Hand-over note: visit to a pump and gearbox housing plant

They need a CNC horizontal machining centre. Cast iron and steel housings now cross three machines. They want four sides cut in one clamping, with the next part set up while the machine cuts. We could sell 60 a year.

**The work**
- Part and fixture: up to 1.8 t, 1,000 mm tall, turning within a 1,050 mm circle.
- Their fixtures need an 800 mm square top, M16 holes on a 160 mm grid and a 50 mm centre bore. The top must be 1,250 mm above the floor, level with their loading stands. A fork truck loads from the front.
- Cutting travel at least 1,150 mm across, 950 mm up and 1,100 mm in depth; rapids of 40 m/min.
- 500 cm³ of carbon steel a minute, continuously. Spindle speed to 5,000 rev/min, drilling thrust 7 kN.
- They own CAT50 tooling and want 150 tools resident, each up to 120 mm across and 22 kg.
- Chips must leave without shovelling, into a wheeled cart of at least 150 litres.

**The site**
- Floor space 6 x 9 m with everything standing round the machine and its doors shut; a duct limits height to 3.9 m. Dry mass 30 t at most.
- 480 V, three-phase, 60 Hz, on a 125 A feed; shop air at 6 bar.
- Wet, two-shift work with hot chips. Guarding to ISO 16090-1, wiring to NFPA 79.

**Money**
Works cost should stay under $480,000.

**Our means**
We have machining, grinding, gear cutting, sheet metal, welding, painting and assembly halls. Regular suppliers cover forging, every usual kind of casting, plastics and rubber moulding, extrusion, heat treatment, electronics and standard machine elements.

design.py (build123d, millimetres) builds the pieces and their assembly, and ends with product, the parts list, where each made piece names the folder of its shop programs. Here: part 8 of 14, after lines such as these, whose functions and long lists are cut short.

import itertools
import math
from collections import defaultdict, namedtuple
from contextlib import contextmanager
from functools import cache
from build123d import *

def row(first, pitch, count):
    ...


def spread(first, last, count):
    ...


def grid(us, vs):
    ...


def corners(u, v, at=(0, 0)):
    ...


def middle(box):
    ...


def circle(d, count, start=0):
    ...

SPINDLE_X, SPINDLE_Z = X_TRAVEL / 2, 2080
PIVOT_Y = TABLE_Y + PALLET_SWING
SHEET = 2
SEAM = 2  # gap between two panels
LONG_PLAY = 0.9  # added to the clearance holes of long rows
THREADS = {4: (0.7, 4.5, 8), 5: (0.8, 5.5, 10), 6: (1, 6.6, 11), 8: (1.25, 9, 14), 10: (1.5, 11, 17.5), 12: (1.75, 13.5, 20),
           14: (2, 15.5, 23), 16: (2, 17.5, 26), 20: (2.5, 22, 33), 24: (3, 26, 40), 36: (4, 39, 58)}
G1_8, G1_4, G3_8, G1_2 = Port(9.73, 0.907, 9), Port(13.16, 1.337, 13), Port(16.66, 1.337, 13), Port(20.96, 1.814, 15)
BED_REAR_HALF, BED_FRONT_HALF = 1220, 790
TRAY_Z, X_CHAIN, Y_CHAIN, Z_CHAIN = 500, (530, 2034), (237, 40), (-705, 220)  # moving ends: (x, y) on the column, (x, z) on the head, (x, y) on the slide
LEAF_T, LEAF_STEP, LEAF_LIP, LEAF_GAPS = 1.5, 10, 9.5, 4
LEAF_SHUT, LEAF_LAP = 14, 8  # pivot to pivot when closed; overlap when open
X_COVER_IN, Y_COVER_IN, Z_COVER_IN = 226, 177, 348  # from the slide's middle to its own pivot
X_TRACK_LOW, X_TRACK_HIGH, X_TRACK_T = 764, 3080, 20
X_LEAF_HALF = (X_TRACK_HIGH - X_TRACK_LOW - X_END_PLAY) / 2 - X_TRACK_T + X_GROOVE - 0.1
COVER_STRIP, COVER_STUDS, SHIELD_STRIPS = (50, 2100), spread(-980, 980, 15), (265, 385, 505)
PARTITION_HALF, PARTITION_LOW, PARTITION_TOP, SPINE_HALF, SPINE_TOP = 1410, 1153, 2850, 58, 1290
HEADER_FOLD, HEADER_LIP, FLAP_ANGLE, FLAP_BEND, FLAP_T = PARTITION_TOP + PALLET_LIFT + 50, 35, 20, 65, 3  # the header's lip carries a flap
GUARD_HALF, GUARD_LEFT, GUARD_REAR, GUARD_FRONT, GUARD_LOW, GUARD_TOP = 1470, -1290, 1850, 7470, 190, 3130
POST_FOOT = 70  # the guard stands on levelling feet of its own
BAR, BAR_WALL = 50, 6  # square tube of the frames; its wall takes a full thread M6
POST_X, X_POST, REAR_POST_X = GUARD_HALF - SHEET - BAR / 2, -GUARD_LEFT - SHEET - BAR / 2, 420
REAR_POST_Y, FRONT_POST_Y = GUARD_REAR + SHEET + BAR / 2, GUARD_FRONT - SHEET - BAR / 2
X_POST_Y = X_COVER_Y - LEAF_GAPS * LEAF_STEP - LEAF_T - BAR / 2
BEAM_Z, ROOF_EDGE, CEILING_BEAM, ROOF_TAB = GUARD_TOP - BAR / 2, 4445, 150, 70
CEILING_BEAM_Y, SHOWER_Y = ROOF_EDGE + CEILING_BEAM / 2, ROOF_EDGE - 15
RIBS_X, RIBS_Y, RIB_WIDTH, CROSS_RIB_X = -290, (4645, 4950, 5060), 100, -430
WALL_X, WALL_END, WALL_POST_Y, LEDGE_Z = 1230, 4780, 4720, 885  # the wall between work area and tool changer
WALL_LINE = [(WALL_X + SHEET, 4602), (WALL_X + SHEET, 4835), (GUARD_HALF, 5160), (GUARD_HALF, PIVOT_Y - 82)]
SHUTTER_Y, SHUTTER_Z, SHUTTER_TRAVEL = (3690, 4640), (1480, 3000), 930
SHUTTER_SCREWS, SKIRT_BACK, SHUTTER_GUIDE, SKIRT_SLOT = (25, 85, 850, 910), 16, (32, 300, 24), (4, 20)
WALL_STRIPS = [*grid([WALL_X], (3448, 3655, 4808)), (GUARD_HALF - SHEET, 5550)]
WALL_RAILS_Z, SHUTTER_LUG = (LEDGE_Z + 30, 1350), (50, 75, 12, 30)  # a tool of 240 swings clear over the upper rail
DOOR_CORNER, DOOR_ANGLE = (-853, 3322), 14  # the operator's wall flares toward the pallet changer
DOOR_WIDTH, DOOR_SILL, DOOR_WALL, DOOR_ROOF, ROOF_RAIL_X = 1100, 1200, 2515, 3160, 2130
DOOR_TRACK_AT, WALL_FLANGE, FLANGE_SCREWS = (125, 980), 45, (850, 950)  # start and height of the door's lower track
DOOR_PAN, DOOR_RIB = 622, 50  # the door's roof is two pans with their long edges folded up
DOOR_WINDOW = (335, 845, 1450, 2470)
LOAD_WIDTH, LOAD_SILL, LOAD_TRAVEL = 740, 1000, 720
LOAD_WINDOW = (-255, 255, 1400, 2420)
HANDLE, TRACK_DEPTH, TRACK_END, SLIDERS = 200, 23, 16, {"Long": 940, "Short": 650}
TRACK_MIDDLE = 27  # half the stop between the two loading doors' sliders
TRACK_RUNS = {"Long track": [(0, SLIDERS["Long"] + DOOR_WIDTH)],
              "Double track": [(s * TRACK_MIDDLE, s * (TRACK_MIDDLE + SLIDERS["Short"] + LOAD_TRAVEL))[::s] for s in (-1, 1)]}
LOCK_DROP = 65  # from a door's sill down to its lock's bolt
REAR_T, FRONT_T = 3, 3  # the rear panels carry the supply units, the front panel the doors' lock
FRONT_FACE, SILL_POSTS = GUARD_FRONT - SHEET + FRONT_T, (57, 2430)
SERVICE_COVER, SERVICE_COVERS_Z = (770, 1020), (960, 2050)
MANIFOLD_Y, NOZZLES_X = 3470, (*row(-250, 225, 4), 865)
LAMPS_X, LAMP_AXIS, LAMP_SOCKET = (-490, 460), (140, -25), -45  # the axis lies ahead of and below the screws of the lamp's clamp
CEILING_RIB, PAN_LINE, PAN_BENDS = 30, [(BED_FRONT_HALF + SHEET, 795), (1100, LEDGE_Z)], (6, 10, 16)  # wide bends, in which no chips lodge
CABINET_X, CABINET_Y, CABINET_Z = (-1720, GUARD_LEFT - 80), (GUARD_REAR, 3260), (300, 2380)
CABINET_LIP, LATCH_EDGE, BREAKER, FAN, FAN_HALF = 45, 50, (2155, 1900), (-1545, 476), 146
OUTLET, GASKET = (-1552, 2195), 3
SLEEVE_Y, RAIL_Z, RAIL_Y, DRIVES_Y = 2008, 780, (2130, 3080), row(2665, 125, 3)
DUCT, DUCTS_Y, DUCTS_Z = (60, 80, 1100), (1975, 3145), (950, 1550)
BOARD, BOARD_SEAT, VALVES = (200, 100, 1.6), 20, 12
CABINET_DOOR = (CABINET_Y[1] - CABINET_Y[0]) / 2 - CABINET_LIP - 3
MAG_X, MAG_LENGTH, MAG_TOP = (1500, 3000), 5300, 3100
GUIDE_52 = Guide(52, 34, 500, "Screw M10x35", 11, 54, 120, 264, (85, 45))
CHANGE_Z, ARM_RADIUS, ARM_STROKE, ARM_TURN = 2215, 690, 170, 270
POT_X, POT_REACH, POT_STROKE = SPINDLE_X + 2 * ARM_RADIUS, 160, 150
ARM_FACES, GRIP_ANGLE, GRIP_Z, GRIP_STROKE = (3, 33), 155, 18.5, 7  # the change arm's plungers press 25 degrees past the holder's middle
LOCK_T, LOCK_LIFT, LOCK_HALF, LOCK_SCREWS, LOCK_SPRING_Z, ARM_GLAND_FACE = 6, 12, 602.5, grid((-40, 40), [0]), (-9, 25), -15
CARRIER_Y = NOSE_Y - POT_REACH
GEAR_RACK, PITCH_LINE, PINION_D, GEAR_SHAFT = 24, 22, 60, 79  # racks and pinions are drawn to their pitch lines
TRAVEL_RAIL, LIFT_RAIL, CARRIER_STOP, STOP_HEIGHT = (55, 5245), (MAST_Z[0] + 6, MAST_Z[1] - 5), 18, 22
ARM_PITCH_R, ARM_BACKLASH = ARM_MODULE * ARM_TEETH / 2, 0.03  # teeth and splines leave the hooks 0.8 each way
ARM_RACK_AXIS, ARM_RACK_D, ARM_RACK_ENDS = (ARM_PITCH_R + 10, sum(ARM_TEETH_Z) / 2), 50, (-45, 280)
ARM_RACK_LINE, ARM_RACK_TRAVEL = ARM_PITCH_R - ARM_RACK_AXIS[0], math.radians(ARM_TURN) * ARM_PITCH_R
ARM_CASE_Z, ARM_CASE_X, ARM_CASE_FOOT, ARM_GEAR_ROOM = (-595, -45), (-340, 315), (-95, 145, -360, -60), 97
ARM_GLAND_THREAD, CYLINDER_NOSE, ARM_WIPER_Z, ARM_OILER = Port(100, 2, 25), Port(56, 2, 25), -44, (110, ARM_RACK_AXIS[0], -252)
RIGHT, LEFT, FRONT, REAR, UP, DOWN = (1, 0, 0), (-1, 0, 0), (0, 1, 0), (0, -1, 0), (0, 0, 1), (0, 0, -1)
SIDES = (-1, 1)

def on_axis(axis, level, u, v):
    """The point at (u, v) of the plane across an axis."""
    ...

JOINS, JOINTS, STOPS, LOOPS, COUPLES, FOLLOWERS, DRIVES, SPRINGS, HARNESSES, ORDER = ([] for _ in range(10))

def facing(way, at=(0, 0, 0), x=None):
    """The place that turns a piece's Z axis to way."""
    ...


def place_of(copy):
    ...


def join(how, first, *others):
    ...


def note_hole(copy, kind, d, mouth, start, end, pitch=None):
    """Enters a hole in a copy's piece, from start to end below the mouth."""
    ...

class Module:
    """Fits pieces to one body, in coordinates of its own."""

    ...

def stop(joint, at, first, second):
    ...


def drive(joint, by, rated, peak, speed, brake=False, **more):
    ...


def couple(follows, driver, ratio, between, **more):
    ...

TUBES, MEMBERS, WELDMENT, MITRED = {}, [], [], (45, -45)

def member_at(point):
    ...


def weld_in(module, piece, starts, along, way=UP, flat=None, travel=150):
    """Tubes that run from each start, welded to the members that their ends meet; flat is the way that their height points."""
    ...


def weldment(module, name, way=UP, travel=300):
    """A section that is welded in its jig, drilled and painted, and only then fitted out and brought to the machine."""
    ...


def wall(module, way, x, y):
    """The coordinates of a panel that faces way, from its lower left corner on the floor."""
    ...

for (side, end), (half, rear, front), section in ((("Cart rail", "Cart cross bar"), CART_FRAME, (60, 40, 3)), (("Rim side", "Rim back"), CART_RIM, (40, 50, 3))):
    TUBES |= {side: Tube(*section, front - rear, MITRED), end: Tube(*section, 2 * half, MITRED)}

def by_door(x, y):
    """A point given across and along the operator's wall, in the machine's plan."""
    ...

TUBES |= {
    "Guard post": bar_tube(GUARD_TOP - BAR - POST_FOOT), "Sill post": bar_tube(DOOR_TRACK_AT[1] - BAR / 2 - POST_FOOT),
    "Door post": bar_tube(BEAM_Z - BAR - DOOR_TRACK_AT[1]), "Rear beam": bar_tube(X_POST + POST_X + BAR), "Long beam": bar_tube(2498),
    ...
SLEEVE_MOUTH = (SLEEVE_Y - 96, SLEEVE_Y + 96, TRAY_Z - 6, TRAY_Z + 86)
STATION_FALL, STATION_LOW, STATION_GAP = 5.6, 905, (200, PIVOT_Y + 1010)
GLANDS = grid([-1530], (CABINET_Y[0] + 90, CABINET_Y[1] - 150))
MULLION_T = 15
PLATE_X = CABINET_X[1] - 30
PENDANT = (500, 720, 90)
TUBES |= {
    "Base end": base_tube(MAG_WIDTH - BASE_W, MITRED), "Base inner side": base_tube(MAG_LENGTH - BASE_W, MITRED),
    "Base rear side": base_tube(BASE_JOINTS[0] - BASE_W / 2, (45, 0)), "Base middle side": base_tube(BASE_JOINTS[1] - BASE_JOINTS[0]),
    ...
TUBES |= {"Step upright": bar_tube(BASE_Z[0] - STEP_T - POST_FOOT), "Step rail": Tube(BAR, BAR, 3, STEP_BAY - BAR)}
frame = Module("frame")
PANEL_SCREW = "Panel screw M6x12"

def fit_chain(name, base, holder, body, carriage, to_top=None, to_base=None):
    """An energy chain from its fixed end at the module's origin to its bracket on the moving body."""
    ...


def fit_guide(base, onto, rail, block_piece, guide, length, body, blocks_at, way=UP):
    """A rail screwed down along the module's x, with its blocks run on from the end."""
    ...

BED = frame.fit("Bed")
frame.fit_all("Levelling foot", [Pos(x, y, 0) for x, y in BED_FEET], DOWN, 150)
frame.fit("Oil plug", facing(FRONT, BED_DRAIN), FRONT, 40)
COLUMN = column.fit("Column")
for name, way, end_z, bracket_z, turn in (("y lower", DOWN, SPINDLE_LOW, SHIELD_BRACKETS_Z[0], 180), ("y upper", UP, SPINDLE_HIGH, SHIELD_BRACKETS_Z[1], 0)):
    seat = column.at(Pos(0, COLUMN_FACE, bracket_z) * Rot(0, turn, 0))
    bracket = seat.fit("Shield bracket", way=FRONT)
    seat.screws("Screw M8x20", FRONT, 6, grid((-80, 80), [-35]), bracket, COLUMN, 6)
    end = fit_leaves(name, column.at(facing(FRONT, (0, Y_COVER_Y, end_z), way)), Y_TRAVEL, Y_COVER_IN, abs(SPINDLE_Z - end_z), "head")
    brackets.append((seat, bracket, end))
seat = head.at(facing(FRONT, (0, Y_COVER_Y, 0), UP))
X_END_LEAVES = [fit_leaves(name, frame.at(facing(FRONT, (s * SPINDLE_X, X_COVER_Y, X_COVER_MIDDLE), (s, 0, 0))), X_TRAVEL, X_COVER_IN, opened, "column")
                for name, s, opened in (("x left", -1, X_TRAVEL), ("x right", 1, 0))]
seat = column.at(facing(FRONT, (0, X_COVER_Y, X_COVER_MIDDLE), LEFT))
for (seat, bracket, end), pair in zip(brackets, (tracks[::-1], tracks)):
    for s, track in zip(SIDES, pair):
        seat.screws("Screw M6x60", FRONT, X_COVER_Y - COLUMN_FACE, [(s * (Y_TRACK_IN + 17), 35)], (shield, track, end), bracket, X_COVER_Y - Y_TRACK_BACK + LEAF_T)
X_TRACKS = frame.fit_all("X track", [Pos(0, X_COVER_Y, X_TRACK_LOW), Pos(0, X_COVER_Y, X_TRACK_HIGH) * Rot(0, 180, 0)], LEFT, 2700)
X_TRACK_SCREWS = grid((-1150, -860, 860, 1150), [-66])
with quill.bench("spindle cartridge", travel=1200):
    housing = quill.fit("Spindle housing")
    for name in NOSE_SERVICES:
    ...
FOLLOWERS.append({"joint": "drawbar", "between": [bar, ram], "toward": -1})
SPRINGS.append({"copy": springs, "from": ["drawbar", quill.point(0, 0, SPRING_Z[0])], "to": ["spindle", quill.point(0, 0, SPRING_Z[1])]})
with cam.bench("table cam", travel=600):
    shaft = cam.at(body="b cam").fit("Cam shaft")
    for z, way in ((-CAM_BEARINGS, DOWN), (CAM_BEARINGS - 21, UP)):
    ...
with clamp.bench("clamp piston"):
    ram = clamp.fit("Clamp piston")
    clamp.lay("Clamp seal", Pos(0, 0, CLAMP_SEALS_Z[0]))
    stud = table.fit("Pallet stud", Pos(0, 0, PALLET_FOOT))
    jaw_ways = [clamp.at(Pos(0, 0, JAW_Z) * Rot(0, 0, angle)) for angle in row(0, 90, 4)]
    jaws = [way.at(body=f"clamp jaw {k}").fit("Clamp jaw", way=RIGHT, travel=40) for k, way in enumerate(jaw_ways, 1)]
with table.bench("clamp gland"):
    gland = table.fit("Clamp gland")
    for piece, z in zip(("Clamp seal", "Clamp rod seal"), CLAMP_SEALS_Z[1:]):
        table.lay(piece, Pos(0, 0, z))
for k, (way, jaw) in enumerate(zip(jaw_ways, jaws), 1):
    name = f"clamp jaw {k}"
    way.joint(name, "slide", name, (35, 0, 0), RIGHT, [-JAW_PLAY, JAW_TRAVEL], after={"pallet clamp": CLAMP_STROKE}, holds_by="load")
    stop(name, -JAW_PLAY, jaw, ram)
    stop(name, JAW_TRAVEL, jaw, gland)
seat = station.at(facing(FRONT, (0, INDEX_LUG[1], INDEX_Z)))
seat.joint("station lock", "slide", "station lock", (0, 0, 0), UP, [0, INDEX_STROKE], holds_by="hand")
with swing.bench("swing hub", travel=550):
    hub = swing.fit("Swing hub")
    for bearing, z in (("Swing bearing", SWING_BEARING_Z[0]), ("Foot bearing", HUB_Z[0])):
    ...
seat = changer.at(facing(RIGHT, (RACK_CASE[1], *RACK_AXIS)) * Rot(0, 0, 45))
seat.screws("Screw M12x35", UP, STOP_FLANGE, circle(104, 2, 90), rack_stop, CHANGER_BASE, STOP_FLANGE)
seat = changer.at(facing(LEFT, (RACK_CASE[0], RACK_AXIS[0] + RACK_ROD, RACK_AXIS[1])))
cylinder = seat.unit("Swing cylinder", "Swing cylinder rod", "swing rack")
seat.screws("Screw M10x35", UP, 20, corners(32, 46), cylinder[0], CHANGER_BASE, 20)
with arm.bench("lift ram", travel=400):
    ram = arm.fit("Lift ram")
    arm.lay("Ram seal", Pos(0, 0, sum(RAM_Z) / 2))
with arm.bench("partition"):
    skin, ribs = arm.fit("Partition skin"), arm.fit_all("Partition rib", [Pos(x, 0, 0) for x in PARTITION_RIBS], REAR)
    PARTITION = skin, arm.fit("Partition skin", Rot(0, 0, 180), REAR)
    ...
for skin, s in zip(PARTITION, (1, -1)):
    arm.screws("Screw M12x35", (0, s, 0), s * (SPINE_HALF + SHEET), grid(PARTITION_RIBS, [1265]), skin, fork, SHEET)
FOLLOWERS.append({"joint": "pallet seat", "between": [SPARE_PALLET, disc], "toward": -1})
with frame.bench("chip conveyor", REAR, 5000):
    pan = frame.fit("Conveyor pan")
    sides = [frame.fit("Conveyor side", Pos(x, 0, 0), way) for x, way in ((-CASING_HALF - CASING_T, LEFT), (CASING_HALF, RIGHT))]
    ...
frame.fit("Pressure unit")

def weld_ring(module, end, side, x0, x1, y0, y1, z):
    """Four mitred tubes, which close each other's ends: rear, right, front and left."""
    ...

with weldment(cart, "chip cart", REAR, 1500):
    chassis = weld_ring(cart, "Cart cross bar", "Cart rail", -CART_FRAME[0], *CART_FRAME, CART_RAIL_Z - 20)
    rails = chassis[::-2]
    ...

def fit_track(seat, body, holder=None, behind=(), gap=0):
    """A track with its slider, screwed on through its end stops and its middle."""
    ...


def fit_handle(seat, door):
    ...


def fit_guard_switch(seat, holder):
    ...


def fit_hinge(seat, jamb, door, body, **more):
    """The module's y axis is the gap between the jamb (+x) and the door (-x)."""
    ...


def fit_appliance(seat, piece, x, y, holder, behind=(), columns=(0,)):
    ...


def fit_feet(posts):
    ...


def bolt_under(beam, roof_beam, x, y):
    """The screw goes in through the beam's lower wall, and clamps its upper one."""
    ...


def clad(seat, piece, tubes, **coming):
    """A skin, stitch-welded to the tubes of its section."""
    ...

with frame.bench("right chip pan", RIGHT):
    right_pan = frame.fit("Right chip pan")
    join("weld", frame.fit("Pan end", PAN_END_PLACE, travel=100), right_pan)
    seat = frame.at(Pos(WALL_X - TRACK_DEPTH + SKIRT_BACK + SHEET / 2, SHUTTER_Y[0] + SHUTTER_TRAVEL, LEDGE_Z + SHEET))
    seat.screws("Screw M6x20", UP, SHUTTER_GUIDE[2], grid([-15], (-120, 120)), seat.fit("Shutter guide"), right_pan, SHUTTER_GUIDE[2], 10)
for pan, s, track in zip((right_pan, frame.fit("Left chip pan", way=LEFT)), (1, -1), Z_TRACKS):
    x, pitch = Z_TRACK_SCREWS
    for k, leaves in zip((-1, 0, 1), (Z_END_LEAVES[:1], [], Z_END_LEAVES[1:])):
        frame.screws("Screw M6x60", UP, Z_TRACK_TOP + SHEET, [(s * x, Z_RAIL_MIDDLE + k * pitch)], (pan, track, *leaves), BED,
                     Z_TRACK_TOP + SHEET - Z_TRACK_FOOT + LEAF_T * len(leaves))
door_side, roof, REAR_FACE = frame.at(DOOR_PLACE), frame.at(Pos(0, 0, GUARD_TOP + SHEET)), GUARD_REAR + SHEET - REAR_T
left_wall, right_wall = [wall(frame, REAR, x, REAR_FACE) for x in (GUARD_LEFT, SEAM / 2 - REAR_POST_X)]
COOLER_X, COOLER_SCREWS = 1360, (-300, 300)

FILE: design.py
# Rear guard, lowered over the column
with weldment(frame, "rear guard", travel=3500):
    rear_posts = weld_in(frame, "Guard post", [(x, REAR_POST_Y, POST_FOOT) for x in (-X_POST, -REAR_POST_X, POST_X)], UP)
    cover_posts = weld_in(frame, "Guard post", [(s * X_POST, X_POST_Y, POST_FOOT) for s in SIDES], UP)
    beams = weld_in(frame, "Rear beam", [(-X_POST - BAR / 2, y, BEAM_Z) for y in (REAR_POST_Y, X_POST_Y)], RIGHT)
    left_beam, right_beam = weld_in(frame, "Short beam", [(x, REAR_POST_Y + BAR / 2, BEAM_Z) for x in (-X_POST, POST_X)], FRONT)
    hangers = weld_in(frame, "Door post", [right_wall.point(COOLER_X + x, GUARD_TOP - BAR, -REAR_T - BAR / 2) for x in COOLER_SCREWS], DOWN, FRONT, RIGHT)
    lamp_arm, *_ = weld_in(frame, "Manifold arm", [(x, X_POST_Y + BAR / 2, BEAM_Z) for x in (LAMPS_X[0], -120, 1000)], FRONT)
    rear_pipe, = weld_in(frame, "Wash manifold", [(RIBS_X, MANIFOLD_Y, BEAM_Z)], RIGHT)
    SIDE_PANEL = clad(frame, "Rear side panel", (rear_posts[0], cover_posts[0], left_beam), way=LEFT, travel=700)
    LEFT_PANEL = clad(left_wall, "Rear left panel", (*rear_posts[:2], beams[0]))
    RIGHT_PANEL = clad(right_wall, "Rear right panel", (*rear_posts[1:], *hangers, beams[0]))
    REAR_ROOF = clad(roof.at(Pos(GUARD_LEFT, 0, 0)), "Rear roof", beams)
    fit_feet(rear_posts[::2] + cover_posts)
    fit_handle(wall(frame, FRONT, -935, DOOR_CORNER[1]).at(Pos(0, 2420, 0)), SIDE_PANEL)
CABLE_TRAY = frame.fit("Cable tray", way=RIGHT, travel=2800)
frame.screws(PANEL_SCREW, FRONT, REAR_POST_Y + BAR / 2 + 3, grid((-X_POST, -REAR_POST_X, POST_X), [TRAY_Z + 130]), CABLE_TRAY, member_at, 3, play=LONG_PLAY)
EARTH_BOLTS = [frame.screws("Bolt M10x16", way, x, [at], (), holder, 0)[0]
               for holder, way, x, at in ((BED, RIGHT, BED_REAR_HALF, (2480, 220)), (rear_posts[-1], LEFT, POST_X - BAR / 2, (REAR_POST_Y, 150)))]
fit_chain("X", frame.at(Pos(*X_CHAIN, TRAY_Z)), CABLE_TRAY, "column", COLUMN)
for leaf in X_END_LEAVES:
    post = X_POST + 13 - SPINDLE_X - X_COVER_IN - LEAF_GAPS * LEAF_SHUT
    Module("frame", place_of(leaf)).screws(PANEL_SCREW, UP, 0, grid([post], (30 - X_LEAF_HALF, X_LEAF_HALF - 30)), leaf, member_at, LEAF_T)
Module("frame", place_of(X_TRACKS[1])).screws("Screw M6x20", UP, X_TRACK_T, X_TRACK_SCREWS, X_TRACKS[1], member_at, X_TRACK_T, 9, play=LONG_PLAY)

# Wall toward the tool changer
WALL_BAR_X = WALL_X + SHEET + BAR / 2
with weldment(frame, "changer wall", RIGHT, 500):
    post, = weld_in(frame, "Guard post", [(WALL_BAR_X + BAR, WALL_POST_Y, POST_FOOT)], UP)
    rails = weld_in(frame, "Short beam", [(WALL_BAR_X, WALL_END, z) for z in WALL_RAILS_Z], REAR, LEFT)
    shutter_beam, = weld_in(frame, "Long beam", [(WALL_BAR_X, PIVOT_Y + BAR / 2 - TUBES["Long beam"].length, BEAM_Z - BAR)], FRONT, LEFT)
    join("weld", post, *rails, shutter_beam)
    strip = clad(wall(frame, LEFT, WALL_X, SHUTTER_Y[0] + 3), "Wall strip", (*rails, shutter_beam))
    flared_wall = clad(frame, "Flared wall", rails, way=[(0, 0, -BAR - 5), (-300, 0, 0)])
    for x, y in WALL_STRIPS:
        clad(wall(frame, LEFT, x, y).at(Pos(0, LEDGE_Z + SHUTTER_GUIDE[2] + 4 + COVER_STRIP[1] / 2, 0)), "Cover strip", [strip if y < WALL_LINE[0][1] else flared_wall], travel=20)
    fit_feet([post])

# Station guard, pushed in from the front round the pallet changer, up to the two bulkheads
bulkheads = [frame.fit("Bulkhead", Pos(0, PIVOT_Y - BAR / 2 - SHEET / 2, 0) * Rot(0, 0, 90 - s * 90), (s, 0, 0), 1400) for s in SIDES]
with weldment(frame, "station guard", FRONT, 1800):
    posts = weld_in(frame, "Guard post", [(x, y, POST_FOOT) for x, y in grid((-POST_X, POST_X), (PIVOT_Y, FRONT_POST_Y))], UP)
    beams = weld_in(frame, "Station beam", [(s * POST_X, PIVOT_Y - BAR / 2, BEAM_Z) for s in SIDES], FRONT)
    header, *door_beams = weld_in(frame, "Cross beam", [(BAR / 2 - POST_X, y, z) for y, z in
                                                       ((PIVOT_Y, BEAM_Z), (FRONT_POST_Y, BEAM_Z), (FRONT_POST_Y, LOAD_SILL - BAR / 2))], RIGHT)
    header_panel = clad(wall(frame, REAR, BAR / 2 + 2 - POST_X, PIVOT_Y - BAR / 2 - SHEET), "Header panel", [header])
    seats = [wall(frame, (s, 0, 0), s * GUARD_HALF, GUARD_FRONT - SHEET - 849 - s * 849) for s in SIDES]
    skins = [clad(seat, "Station side panel", (*pair, beam)) for seat, pair, beam in zip(seats, (posts[:2], posts[2:]), beams)]
    join("weld", *[clad(frame.at(Pos(0, 0, STATION_LOW)), "Station pan", [skin], place=Rot(0, turn, 0))
                   for skin, turn in zip(skins, (180 + STATION_FALL, -STATION_FALL))])
    front = clad(wall(frame, FRONT, GUARD_HALF, FRONT_FACE), "Front panel", (*posts[1::2], *door_beams))
    for seat, skin in zip(seats, skins):
        join("glue", seat.fit("Window", Pos(849, middle(LOAD_WINDOW)[1], -SHEET), DOWN), skin)
    fit_feet(posts)
for s, bulkhead in zip(SIDES, bulkheads):
    frame.screws(PANEL_SCREW, REAR, PIVOT_Y - BAR / 2 - SHEET, grid([s * POST_X], (930, 1120)), bulkhead, member_at, SHEET)
bolt_under(shutter_beam, header, WALL_BAR_X, PIVOT_Y)
flap = frame.fit("Partition seal", Pos(0, PIVOT_Y - BAR / 2 - SHEET, HEADER_FOLD) * Rot(FLAP_ANGLE, 0, 0) * Pos(0, 0, -HEADER_LIP), REAR, 100)
join("glue", flap, header_panel)
LIMBS = [{"name": "partition flap", "of": flap, "box": [[-POST_X, -2 * FLAP_T, PARTITION_TOP - HEADER_FOLD], [POST_X, FLAP_T, -5]], "at": [0, 0, -5], "axis": RIGHT,
          "range": [0, FLAP_BEND]}]

# Shutter
track, slider = fit_track(frame.at(facing(LEFT, (WALL_X + SHEET, SHUTTER_Y[0] + 20, BEAM_Z - BAR))), "shutter")
seat = wall(frame.at(body="shutter"), LEFT, WALL_X - TRACK_DEPTH, SHUTTER_Y[1])
ram = frame.at(facing(REAR, (WALL_X - TRACK_DEPTH - 35, PIVOT_Y - BAR / 2 - SHEET, SHUTTER_Z[1] + 20)))
with seat.bench("shutter", [(0, SHUTTER_GUIDE[2], 0), (0, 0, 150)]):
    shutter = seat.fit("Shutter")
    join("weld", seat.fit("Shutter skirt", way=DOWN), shutter)
    join("weld", ram.at(body="shutter").fit("Shutter lug", Pos(35, 0, 2 * SHUTTER_TRAVEL + 165) * Rot(0, 0, 180), LEFT), shutter)
    cylinder = ram.unit("Shutter cylinder", "Shutter cylinder rod", "shutter", way=DOWN)
seat.screws(PANEL_SCREW, UP, 0, grid(SHUTTER_SCREWS, [BEAM_Z - BAR]), shutter, slider, SHEET, play=LONG_PLAY)
ram.screws(PANEL_SCREW, DOWN, -SHEET, corners(19, 19), header_panel, cylinder[0], SHEET)
frame.screws(PANEL_SCREW, UP, GUARD_TOP - BAR + SHEET, grid([WALL_BAR_X], (4050, 5450)), frame.fit("Shutter cover", way=LEFT), shutter_beam, SHEET, play=LONG_PLAY)
frame.joint("shutter", "slide", "shutter", (WALL_X - 10, sum(SHUTTER_Y) / 2, BEAM_Z - BAR), FRONT, [0, SHUTTER_TRAVEL])
stop("shutter", 0, *cylinder)
stop("shutter", SHUTTER_TRAVEL, *cylinder)
drive("shutter", cylinder, 520, 620, 800)

# Operator's wall
with weldment(frame, "operator's wall", LEFT, 800):
    posts = weld_in(door_side, "Sill post", [(BAR / 2, y, POST_FOOT) for y in SILL_POSTS], UP)
    tubes = [weld_in(door_side, piece, [(BAR / 2, y, z)], along, flat=flat)[0] for piece, y, z, along, flat in (
        ("Long beam", TUBES["Long beam"].length, DOOR_TRACK_AT[1], REAR, DOWN), ("Door post", DOOR_WIDTH + BAR / 2, DOOR_TRACK_AT[1] + BAR / 2, UP, REAR),
        ("Short beam", DOOR_WIDTH, BEAM_Z, FRONT, UP))]
    operator_wall = clad(wall(door_side, LEFT, -SHEET, DOOR_WALL), "Operator wall", posts + tubes)
    fit_feet(posts)
spots = grid([DOOR_CORNER[0] - WALL_FLANGE + 12], FLANGE_SCREWS)
for x, z in spots:
    note_hole(operator_wall, "clear", THREADS[6][1] + LONG_PLAY, facing(FRONT, (x, DOOR_CORNER[1] + SHEET, z)), -1, SHEET + 1)
frame.screws(PANEL_SCREW, FRONT, DOOR_CORNER[1] + SHEET, spots, (), SIDE_PANEL, SHEET)

# Front roof, which ties the other four sections together
with weldment(roof, "front roof"):
    long_beam, = weld_in(frame, "Long beam", [(POST_X, X_POST_Y + BAR / 2 + SEAM, BEAM_Z)], FRONT)
    ceiling_beam, = weld_in(frame, "Ceiling beam", [(POST_X - BAR / 2 - TUBES["Ceiling beam"].length, CEILING_BEAM_Y, BEAM_Z)], RIGHT)
    front_pipe, = weld_in(frame, "Wash manifold", [(RIBS_X, SHOWER_Y, BEAM_Z)], RIGHT, flat=DOWN)
    join("weld", front_pipe, ceiling_beam)
    ceiling, roof_rail, level = clad(roof, "Front roof", (long_beam, ceiling_beam)), door_side.fit("Roof rail", Pos(ROOF_RAIL_X, 0, 0)), GUARD_TOP - CEILING_RIB / 2
    ribs = weld_in(frame, "Ceiling rib", [(x, ROOF_EDGE + CEILING_BEAM, level) for x in (CROSS_RIB_X, RIBS_X + TUBES["Ceiling rib"].length + RIB_WIDTH / 2)], FRONT, DOWN)
    ribs += weld_in(frame, "Ceiling rib", [(RIBS_X, y, level) for y in RIBS_Y], RIGHT, DOWN)
    join("weld", ceiling, roof_rail, *ribs)
    SHOWER_PIPE = clad(frame, "Shower pipe", ribs[-2:], way=DOWN)
roof.screws(PANEL_SCREW, UP, 0, [*grid((-700, 1000), [PIVOT_Y]), (POST_X, X_POST_Y), *[by_door(BAR / 2, y) for y in (1250, 2300)]], ceiling, member_at, SHEET,
            play=LONG_PLAY)
bolt_under(shutter_beam, ceiling_beam, WALL_BAR_X, CEILING_BEAM_Y)

# Wash-down nozzles, lamps, service covers and supply units
for hose, pipe, way, y in (("Wash hose", rear_pipe, FRONT, MANIFOLD_Y + 15), ("Shower hose", front_pipe, REAR, SHOWER_Y - 15)):
    for x in NOZZLES_X:
        seat = frame.at(facing(way, (x, y, BEAM_Z), DOWN))
        note_hole(pipe, "tap", G1_8.d, seat.origin, 0, 11, G1_8.pitch)
        seat.fit(hose, travel=150)
for x, (y, z, between) in zip(LAMPS_X, ((MANIFOLD_Y - 80, BEAM_Z + 15, []), (X_POST_Y, GUARD_TOP + SHEET, [REAR_ROOF]))):
    seat = frame.at(Pos(x, y, z))
    seat.screws(PANEL_SCREW, UP, 3, grid([0], (-11, 11)), [seat.fit("Work lamp"), *between], member_at, 3 + SHEET * len(between))
for z in SERVICE_COVERS_Z:
    lid = left_wall.at(Pos(50, z, SHEET))
    lid.screws(PANEL_SCREW, UP, 0, grid((16, SERVICE_COVER[0] - 16), (16, SERVICE_COVER[1] - 16)), lid.fit("Service cover", travel=40), LEFT_PANEL, SHEET)
fit_appliance(right_wall, "Lubrication pump", 230, 1900, RIGHT_PANEL)
fit_appliance(right_wall, "Air unit", 580, 1900, RIGHT_PANEL)
fit_appliance(right_wall, "Oil cooler", COOLER_X, 1700, member_at, [RIGHT_PANEL], COOLER_SCREWS)
frame.screws(PANEL_SCREW, REAR, REAR_FACE - 4, grid((780, 1400), [440]), frame.fit("Hydraulic unit", Pos(1090, REAR_FACE - 290, 0), REAR, 800), RIGHT_PANEL, 4)

# Operator's door, which takes the roof over the spindle with it
track, slider = fit_track(door_side.at(facing(LEFT, (-SHEET, *DOOR_TRACK_AT))), "operator door", behind=[operator_wall], gap=SHEET)
_, top_slider = fit_track(door_side.at(facing(LEFT, (ROOF_RAIL_X, -500, DOOR_ROOF + 40))), "operator door", roof_rail)
leaf = door_side.at(body="operator door")
seat = wall(leaf, LEFT, -2 * SHEET - TRACK_DEPTH, 1195)

with leaf.bench("operator door", [(0, 150, 0), (-40, 0, 0), (0, 0, 2200)]):
    door, lids = seat.fit("Operator door"), [leaf.fit("Door roof", Pos(0, y, 0)) for y in row(-60, DOOR_PAN, 2)]
    join("weld", door, *lids)
    join("weld", *lids)
    join("glue", seat.fit("Window", Pos(*middle(DOOR_WINDOW), -SHEET), DOWN), door)
    fit_handle(seat.at(Pos(1050, 1450, 0)), door)
seat.screws(PANEL_SCREW, UP, 0, grid([x + 140 for x in SHUTTER_SCREWS[::3]], DOOR_TRACK_AT[1:]), door, slider, SHEET, play=LONG_PLAY)
for lid, y in zip(lids, row(-280, DOOR_PAN, 2)):
    leaf.screws(PANEL_SCREW, LEFT, ROOF_RAIL_X - TRACK_DEPTH - SHEET, [(y, DOOR_ROOF + 40)], lid, top_slider, SHEET)
door_side.joint("operator door", "slide", "operator door", (-15, 500, DOOR_TRACK_AT[1]), FRONT, [0, DOOR_WIDTH], holds_by="hand")
stop("operator door", 0, slider, track)
stop("operator door", DOOR_WIDTH, slider, track)
fit_guard_switch(wall(door_side, LEFT, -SHEET, SILL_POSTS[0]).at(Pos(0, DOOR_SILL - LOCK_DROP, 0)), operator_wall)

# Loading doors
doors, levels, runners = dict(zip(SIDES, ("left loading door", "right loading door"))), (LOAD_SILL - BAR / 2, BEAM_Z), defaultdict(list)
for z in levels:
    seat, reach = frame.at(facing(FRONT, (0, FRONT_FACE, z))), TRACK_RUNS["Double track"][-1][1] + TRACK_END / 2
    track, *sliders = seat.put(seat.copy("Double track"), *[seat.at(body=body).copy("Short slider", facing(UP, (s * TRACK_MIDDLE, 0, 0), (s, 0, 0)))
                                                            for s, body in doors.items()], travel=40)
    seat.screws("Screw M6x20", UP, 21, grid(spread(-reach, reach, 3), [0]), (track, front), member_at, 21 + FRONT_T, 9)
    for s, slider in zip(SIDES, sliders):
        runners[s].append((track, slider))
for s, body in doors.items():
    seat = wall(frame.at(body=body), FRONT, s * 377, FRONT_FACE + TRACK_DEPTH + SHEET)
    with seat.bench(body):
        door = seat.fit("Loading door")
        join("glue", seat.fit("Window", Pos(*middle(LOAD_WINDOW), -SHEET), DOWN), door)
        fit_handle(seat.at(Pos(0, 1230, 0) * Rot(0, 0, 90)), door)
    for (track, slider), z in zip(runners[s], levels):
        seat.screws(PANEL_SCREW, UP, 0, grid((-270, 270), [z]), door, slider, SHEET)
    frame.joint(body, "slide", body, (s * 377, FRONT_FACE + 13, BEAM_Z), (s, 0, 0), [0, LOAD_TRAVEL], holds_by="hand")
    stop(body, 0, slider, track)
    stop(body, LOAD_TRAVEL, slider, track)
fit_guard_switch(wall(frame, FRONT, 0, FRONT_FACE).at(Pos(0, LOAD_SILL - LOCK_DROP, 0)), front)
seat = wall(frame, FRONT, -200, FRONT_FACE).at(Pos(0, 800, 0))
note_hole(front, "clear", 22.3, seat.origin, 0, FRONT_T)
STATION_STOP = seat.fit("Emergency stop", travel=100)
join("clamp", STATION_STOP, front)


def on_plate(y, z):
    return wall(frame, LEFT, PLATE_X, y).at(Pos(0, z, 0))


# Electrical cabinet and pendant
CABINET_MIDDLE = sum(CABINET_Y) / 2
with frame.bench("cabinet", LEFT, 600):
    shell = frame.fit("Cabinet shell")
    MOUNTING_PLATE = frame.fit("Mounting plate", travel=2200)
    ends = [frame.fit("Cabinet end", Pos(0, 0, z), way) for z, way in ((CABINET_Z[0], DOWN), (CABINET_Z[1] - SHEET, UP))]
    stays = frame.fit_all("Cabinet stay", [facing(RIGHT, (GUARD_LEFT - 40, y, CABINET_Z[0]), UP) for y in (REAR_POST_Y, X_POST_Y)], RIGHT)
    join("weld", shell, MOUNTING_PLATE, *ends, *stays)
    join("weld", frame.fit("Cable shelf", way=LEFT), ends[0])
    join("weld", frame.fit("Cable sleeve", Pos(CABINET_X[1], *middle(SLEEVE_MOUTH)), RIGHT), shell)
    join("clamp", ends[1], *frame.fit_all("Cable gland", [Pos(x, y, CABINET_Z[1]) for x, y in GLANDS]))
    join("snap", ends[0], *[frame.lay("Grommet", facing(DOWN, (x, y, CABINET_Z[0]))) for x, y in GLANDS])
    for at in (FAN, OUTLET):  # the upper one blows outward
        join("snap", frame.fit("Filter fan", facing(FRONT, on_axis("Y", CABINET_Y[1], *at)), FRONT, 100), shell)
    seat = wall(frame, FRONT, CABINET_X[0] + 50, CABINET_Y[1]).at(Pos(0, 1550, 0))
    swivel, pendant = seat.unit("Pendant swivel", "Pendant", "pendant")
    seat.screws(PANEL_SCREW, DOWN, -SHEET, corners(20, PENDANT[1] / 2 + 50), shell, swivel, SHEET, travel=100)
    seat.joint("pendant", "hinge", "pendant", (0, 0, 60), REAR, [0, 90], holds_by=[swivel, pendant])
    rail = on_plate(sum(RAIL_Y) / 2, RAIL_Z).fit("Top hat rail", travel=450)
    frame.screws(PANEL_SCREW, LEFT, PLATE_X - 1, grid((RAIL_Y[0] + 150, RAIL_Y[1] - 250), [RAIL_Z]), rail, MOUNTING_PLATE, 1)
    for y, z, turn in (*[(3110, z, 0) for z in DUCTS_Z], *[(y, DUCTS_Z[0] - 225, 90) for y in DUCTS_Y]):
        join("glue", on_plate(y, z).fit("Wiring duct", Rot(0, 0, turn), travel=450), MOUNTING_PLATE)
    for piece, y in (("Starter bank", 2335), ("Safety relay", 2540), ("Terminal row", 2710), ("Board carrier", 2960)):
        carrier = on_plate(y, RAIL_Z).fit(piece, travel=450)
        join("snap", carrier, rail)
    join("snap", on_plate(y, RAIL_Z).fit("Valve board", Pos(0, 0, BOARD_SEAT), travel=450), carrier)
    for piece, y, z in (("Main breaker", *BREAKER), ("Line contactor", 2155, 1703), ("Earth block", 2020, 1900), ("Supply module", 2155, 1250),
                        ("Spindle drive", 2385, 1250),
                        ("Control unit", 2955, 1950), ("Control supply", 2685, 1950), *[("Servo drive", y, 1250) for y in DRIVES_Y]):
        fit_appliance(on_plate(y, z), piece, 0, 0, MOUNTING_PLATE)
    mullion = frame.fit("Cabinet mullion", Pos(CABINET_X[0] + SHEET + GASKET, CABINET_MIDDLE, 0), LEFT)
    for end, way, z in zip(ends, (DOWN, UP), CABINET_Z):
        frame.screws(PANEL_SCREW, way, z, [(CABINET_X[0] + SHEET + GASKET + MULLION_T / 2, CABINET_MIDDLE)], end, mullion, SHEET)
    join("glue", frame.lay("Cabinet seal", Pos(CABINET_X[0], CABINET_MIDDLE, sum(CABINET_Z) / 2)), shell, mullion, *ends)
for (stay, y), z in grid(zip(stays, (REAR_POST_Y, X_POST_Y)), (950, 2250)):  # the screws go in through the posts, and clamp their outer walls
    post = member_at((-X_POST, y, z))
    note_hole(post, "clear", 16, facing(RIGHT, (BAR / 2 - X_POST, y, z)), 0, BAR_WALL)
    frame.screws("Screw M8x20", RIGHT, GUARD_LEFT + SHEET + BAR_WALL, [(y, z)], (post, SIDE_PANEL), stay, BAR_WALL + SHEET, travel=70)
for s, piece in zip(SIDES, ("Breaker door", "Cabinet door")):
    body, latch = piece.lower(), f"{piece.lower()} latch"
    seat = frame.at(facing(LEFT, (CABINET_X[0], CABINET_MIDDLE + s * (CABINET_DOOR + 2.5), sum(CABINET_Z) / 2), (0, s, 0)))
    door, lock = seat.at(body=body).fit(piece), seat.at(Pos(LATCH_EDGE - CABINET_DOOR, 0, 0), body)
    fit_hinge(seat, shell, door, body, after={latch: 180})
    housing, cam = lock.unit("Latch housing", "Latch cam", latch, way=[(30, 0, 0), (0, 0, 100)])
    join("clamp", housing, door)
    lock.joint(latch, "hinge", latch, (0, 0, 0), UP, holds_by=[housing, cam])
seat = frame.at(facing(LEFT, (CABINET_X[0], *BREAKER)), "breaker door")
note_hole("Breaker door-1", "clear", 22.3, seat.origin, 0, SHEET)
join("clamp", seat.fit("Breaker handle"), "Breaker door-1")


def fit_ring(name, z):
    edge = SHEET + BAR / 2
    return weld_ring(frame, f"{name} end", f"{name} side", MAG_X[0] + edge, MAG_X[1] - edge, edge, MAG_LENGTH - edge, z)


def fit_carrier_rail(seat, onto, rail, ends, body, blocks_at, way=UP):
    middle = sum(ends) / 2
    return fit_guide(seat.at(Pos(middle, 0, 0)), onto, rail, "Carrier block", GUIDE_52, ends[1] - ends[0], body, [at - middle for at in blocks_at], way)


def fit_carrier_stops(seat, joint, onto, blocks, at, offsets, span):
    """The carriages, offset from at, meet a stop at each end of span."""
    for s, k, end in zip(SIDES, (0, -1), span):
        spot = seat.at(Pos(end + offsets[k] + s * (GUIDE_52.block_length + CARRIER_STOP) / 2, 36, 0))
        buffer = spot.fit("Carrier stop", travel=100)
        spot.screws("Screw M10x35", UP, STOP_HEIGHT, [(0, 0)], buffer, onto, STOP_HEIGHT, travel=150)
        stop(joint, end - at, blocks[k], buffer)


def fit_pinion_drive(seat, name, carriage, rack, to_screws=None):
    """A gear servo, facing the module's -z, whose pinion runs in a rack."""
    spun = f"{name} pinion"
    with seat.bench(f"{name} drive", travel=200):
        motor = seat.unit("Carrier servo", "Carrier servo shaft", spun)
        pinion = seat.at(body=spun).fit("Carrier pinion", Pos(0, 0, 2 - GEAR_SHAFT), DOWN)
    join("press", pinion, motor[1])  # keyed, and shrunk on
    seat.screws("Screw M8x35", UP, 18, circle(125, 4, 45), motor[0], carriage, 18, path=to_screws)
    seat.joint(spun, "hinge", spun, (0, 0, 0), UP)
    couple(spun, name, math.degrees(2 / PINION_D), (pinion, rack), unit=True)
    drive(name, motor, 1400, 3500, 940, brake=True)


def fit_arm_drive(case, **clear):
    """One cylinder slides the splined shaft; the other turns it by a rack and a pinion. Returns housing, gland and shaft."""
    housing = case.fit("Arm housing")
    with case.bench("turn drive", RIGHT, 420):
        rack = case.at(body="arm rack").fit("Arm rack", Pos(0, *ARM_RACK_AXIS))
        turner = case.at(facing(RIGHT, (ARM_CASE_X[1], *ARM_RACK_AXIS), DOWN)).unit("Turn cylinder", "Turn cylinder rod", "arm rack", travel=60)
    pinion = case.at(body="arm pinion").fit("Arm pinion", travel=330)
    gland = case.fit("Arm gland", travel=160)
    case.lay("Arm wiper", Pos(0, 0, ARM_WIPER_Z))
    tail = case.at(facing(DOWN, (0, 0, ARM_CASE_Z[0])))
    pusher = tail.put(tail.copy("Arm cylinder"), tail.at(body="arm ram").copy("Arm ram"), tail.at(body="change arm").copy("Arm swivel"), travel=140)[:2]
    shaft = case.at(body="change arm").fit("Arm shaft", travel=520)
    case.joint("arm stroke", "slide", "arm ram", (0, 0, ARM_CASE_Z[0]), UP, [0, ARM_STROKE], **clear)
    tail.at(body="arm ram").joint("arm turn", "hinge", "change arm", (0, 0, -55), DOWN, [0, ARM_TURN], **clear)
    case.joint("arm pinion", "hinge", "arm pinion", (0, 0, ARM_RACK_AXIS[1]), UP)
    case.joint("arm rack", "slide", "arm rack", (0, *ARM_RACK_AXIS), LEFT, [0, ARM_RACK_TRAVEL])
    couple("arm pinion", "arm turn", 1, (pinion, shaft))
    couple("arm rack", "arm pinion", math.radians(ARM_PITCH_R), (rack, pinion))
    for joint, end, cylinder in (("arm stroke", ARM_STROKE, pusher), ("arm rack", ARM_RACK_TRAVEL, turner)):
        for at in (0, end):
            stop(joint, at, *cylinder)
    drive("arm stroke", pusher, 6000, 8000, 400)
    drive("arm turn", turner, 600, 700, 240)  # the cylinder's own valve and controller hold the rack within 0.02 at each quarter turn, 0.3 at the hooks
    return housing, gland, shaft


def fit_arm_lock(seat, hooks, gland):
    """Two screws carry the lock bar; while the arm is in, their heads ride on the gland and keep the bar lifted."""
    lock, (heads, floor) = seat.at(body="lock bar"), LOCK_SPRING_Z
    bar = lock.fit("Lock bar", travel=50)
    springs = seat.fit_all("Lock spring", [Pos(x, y, heads) for x, y in LOCK_SCREWS], DOWN, 40)
    screws = lock.screws("Screw M6x60", DOWN, heads, LOCK_SCREWS, (), bar, ARM_FACES[1] + LOCK_LIFT - heads)
    for spring, at in zip(springs, LOCK_SCREWS):
        SPRINGS.append({"copy": spring, "from": [lock.body, seat.point(*at, heads)], "to": [seat.body, seat.point(*at, floor)]})
    seat.joint("arm lock", "slide", lock.body, (*LOCK_SCREWS[0], floor + 4), UP, [-LOCK_LIFT, 0], after={"arm stroke": LOCK_LIFT})
    FOLLOWERS.append({"joint": "arm lock", "between": [screws[0], gland], "toward": -1})
    stop("arm lock", -LOCK_LIFT, bar, hooks)


trolley = Module("carrier", Pos(0, CARRIER_Y, 0))
lift = trolley.at(Pos(0, 0, CHANGE_Z), "lift carriage")
hand, pot = lift.at(body="hand"), lift.at(Pos(POT_X, 0, 0), "pot")
RACK_GAP, SIDEWAYS = 3900, 1400  # pieces come in through the open long side, between the last rack and the loading station
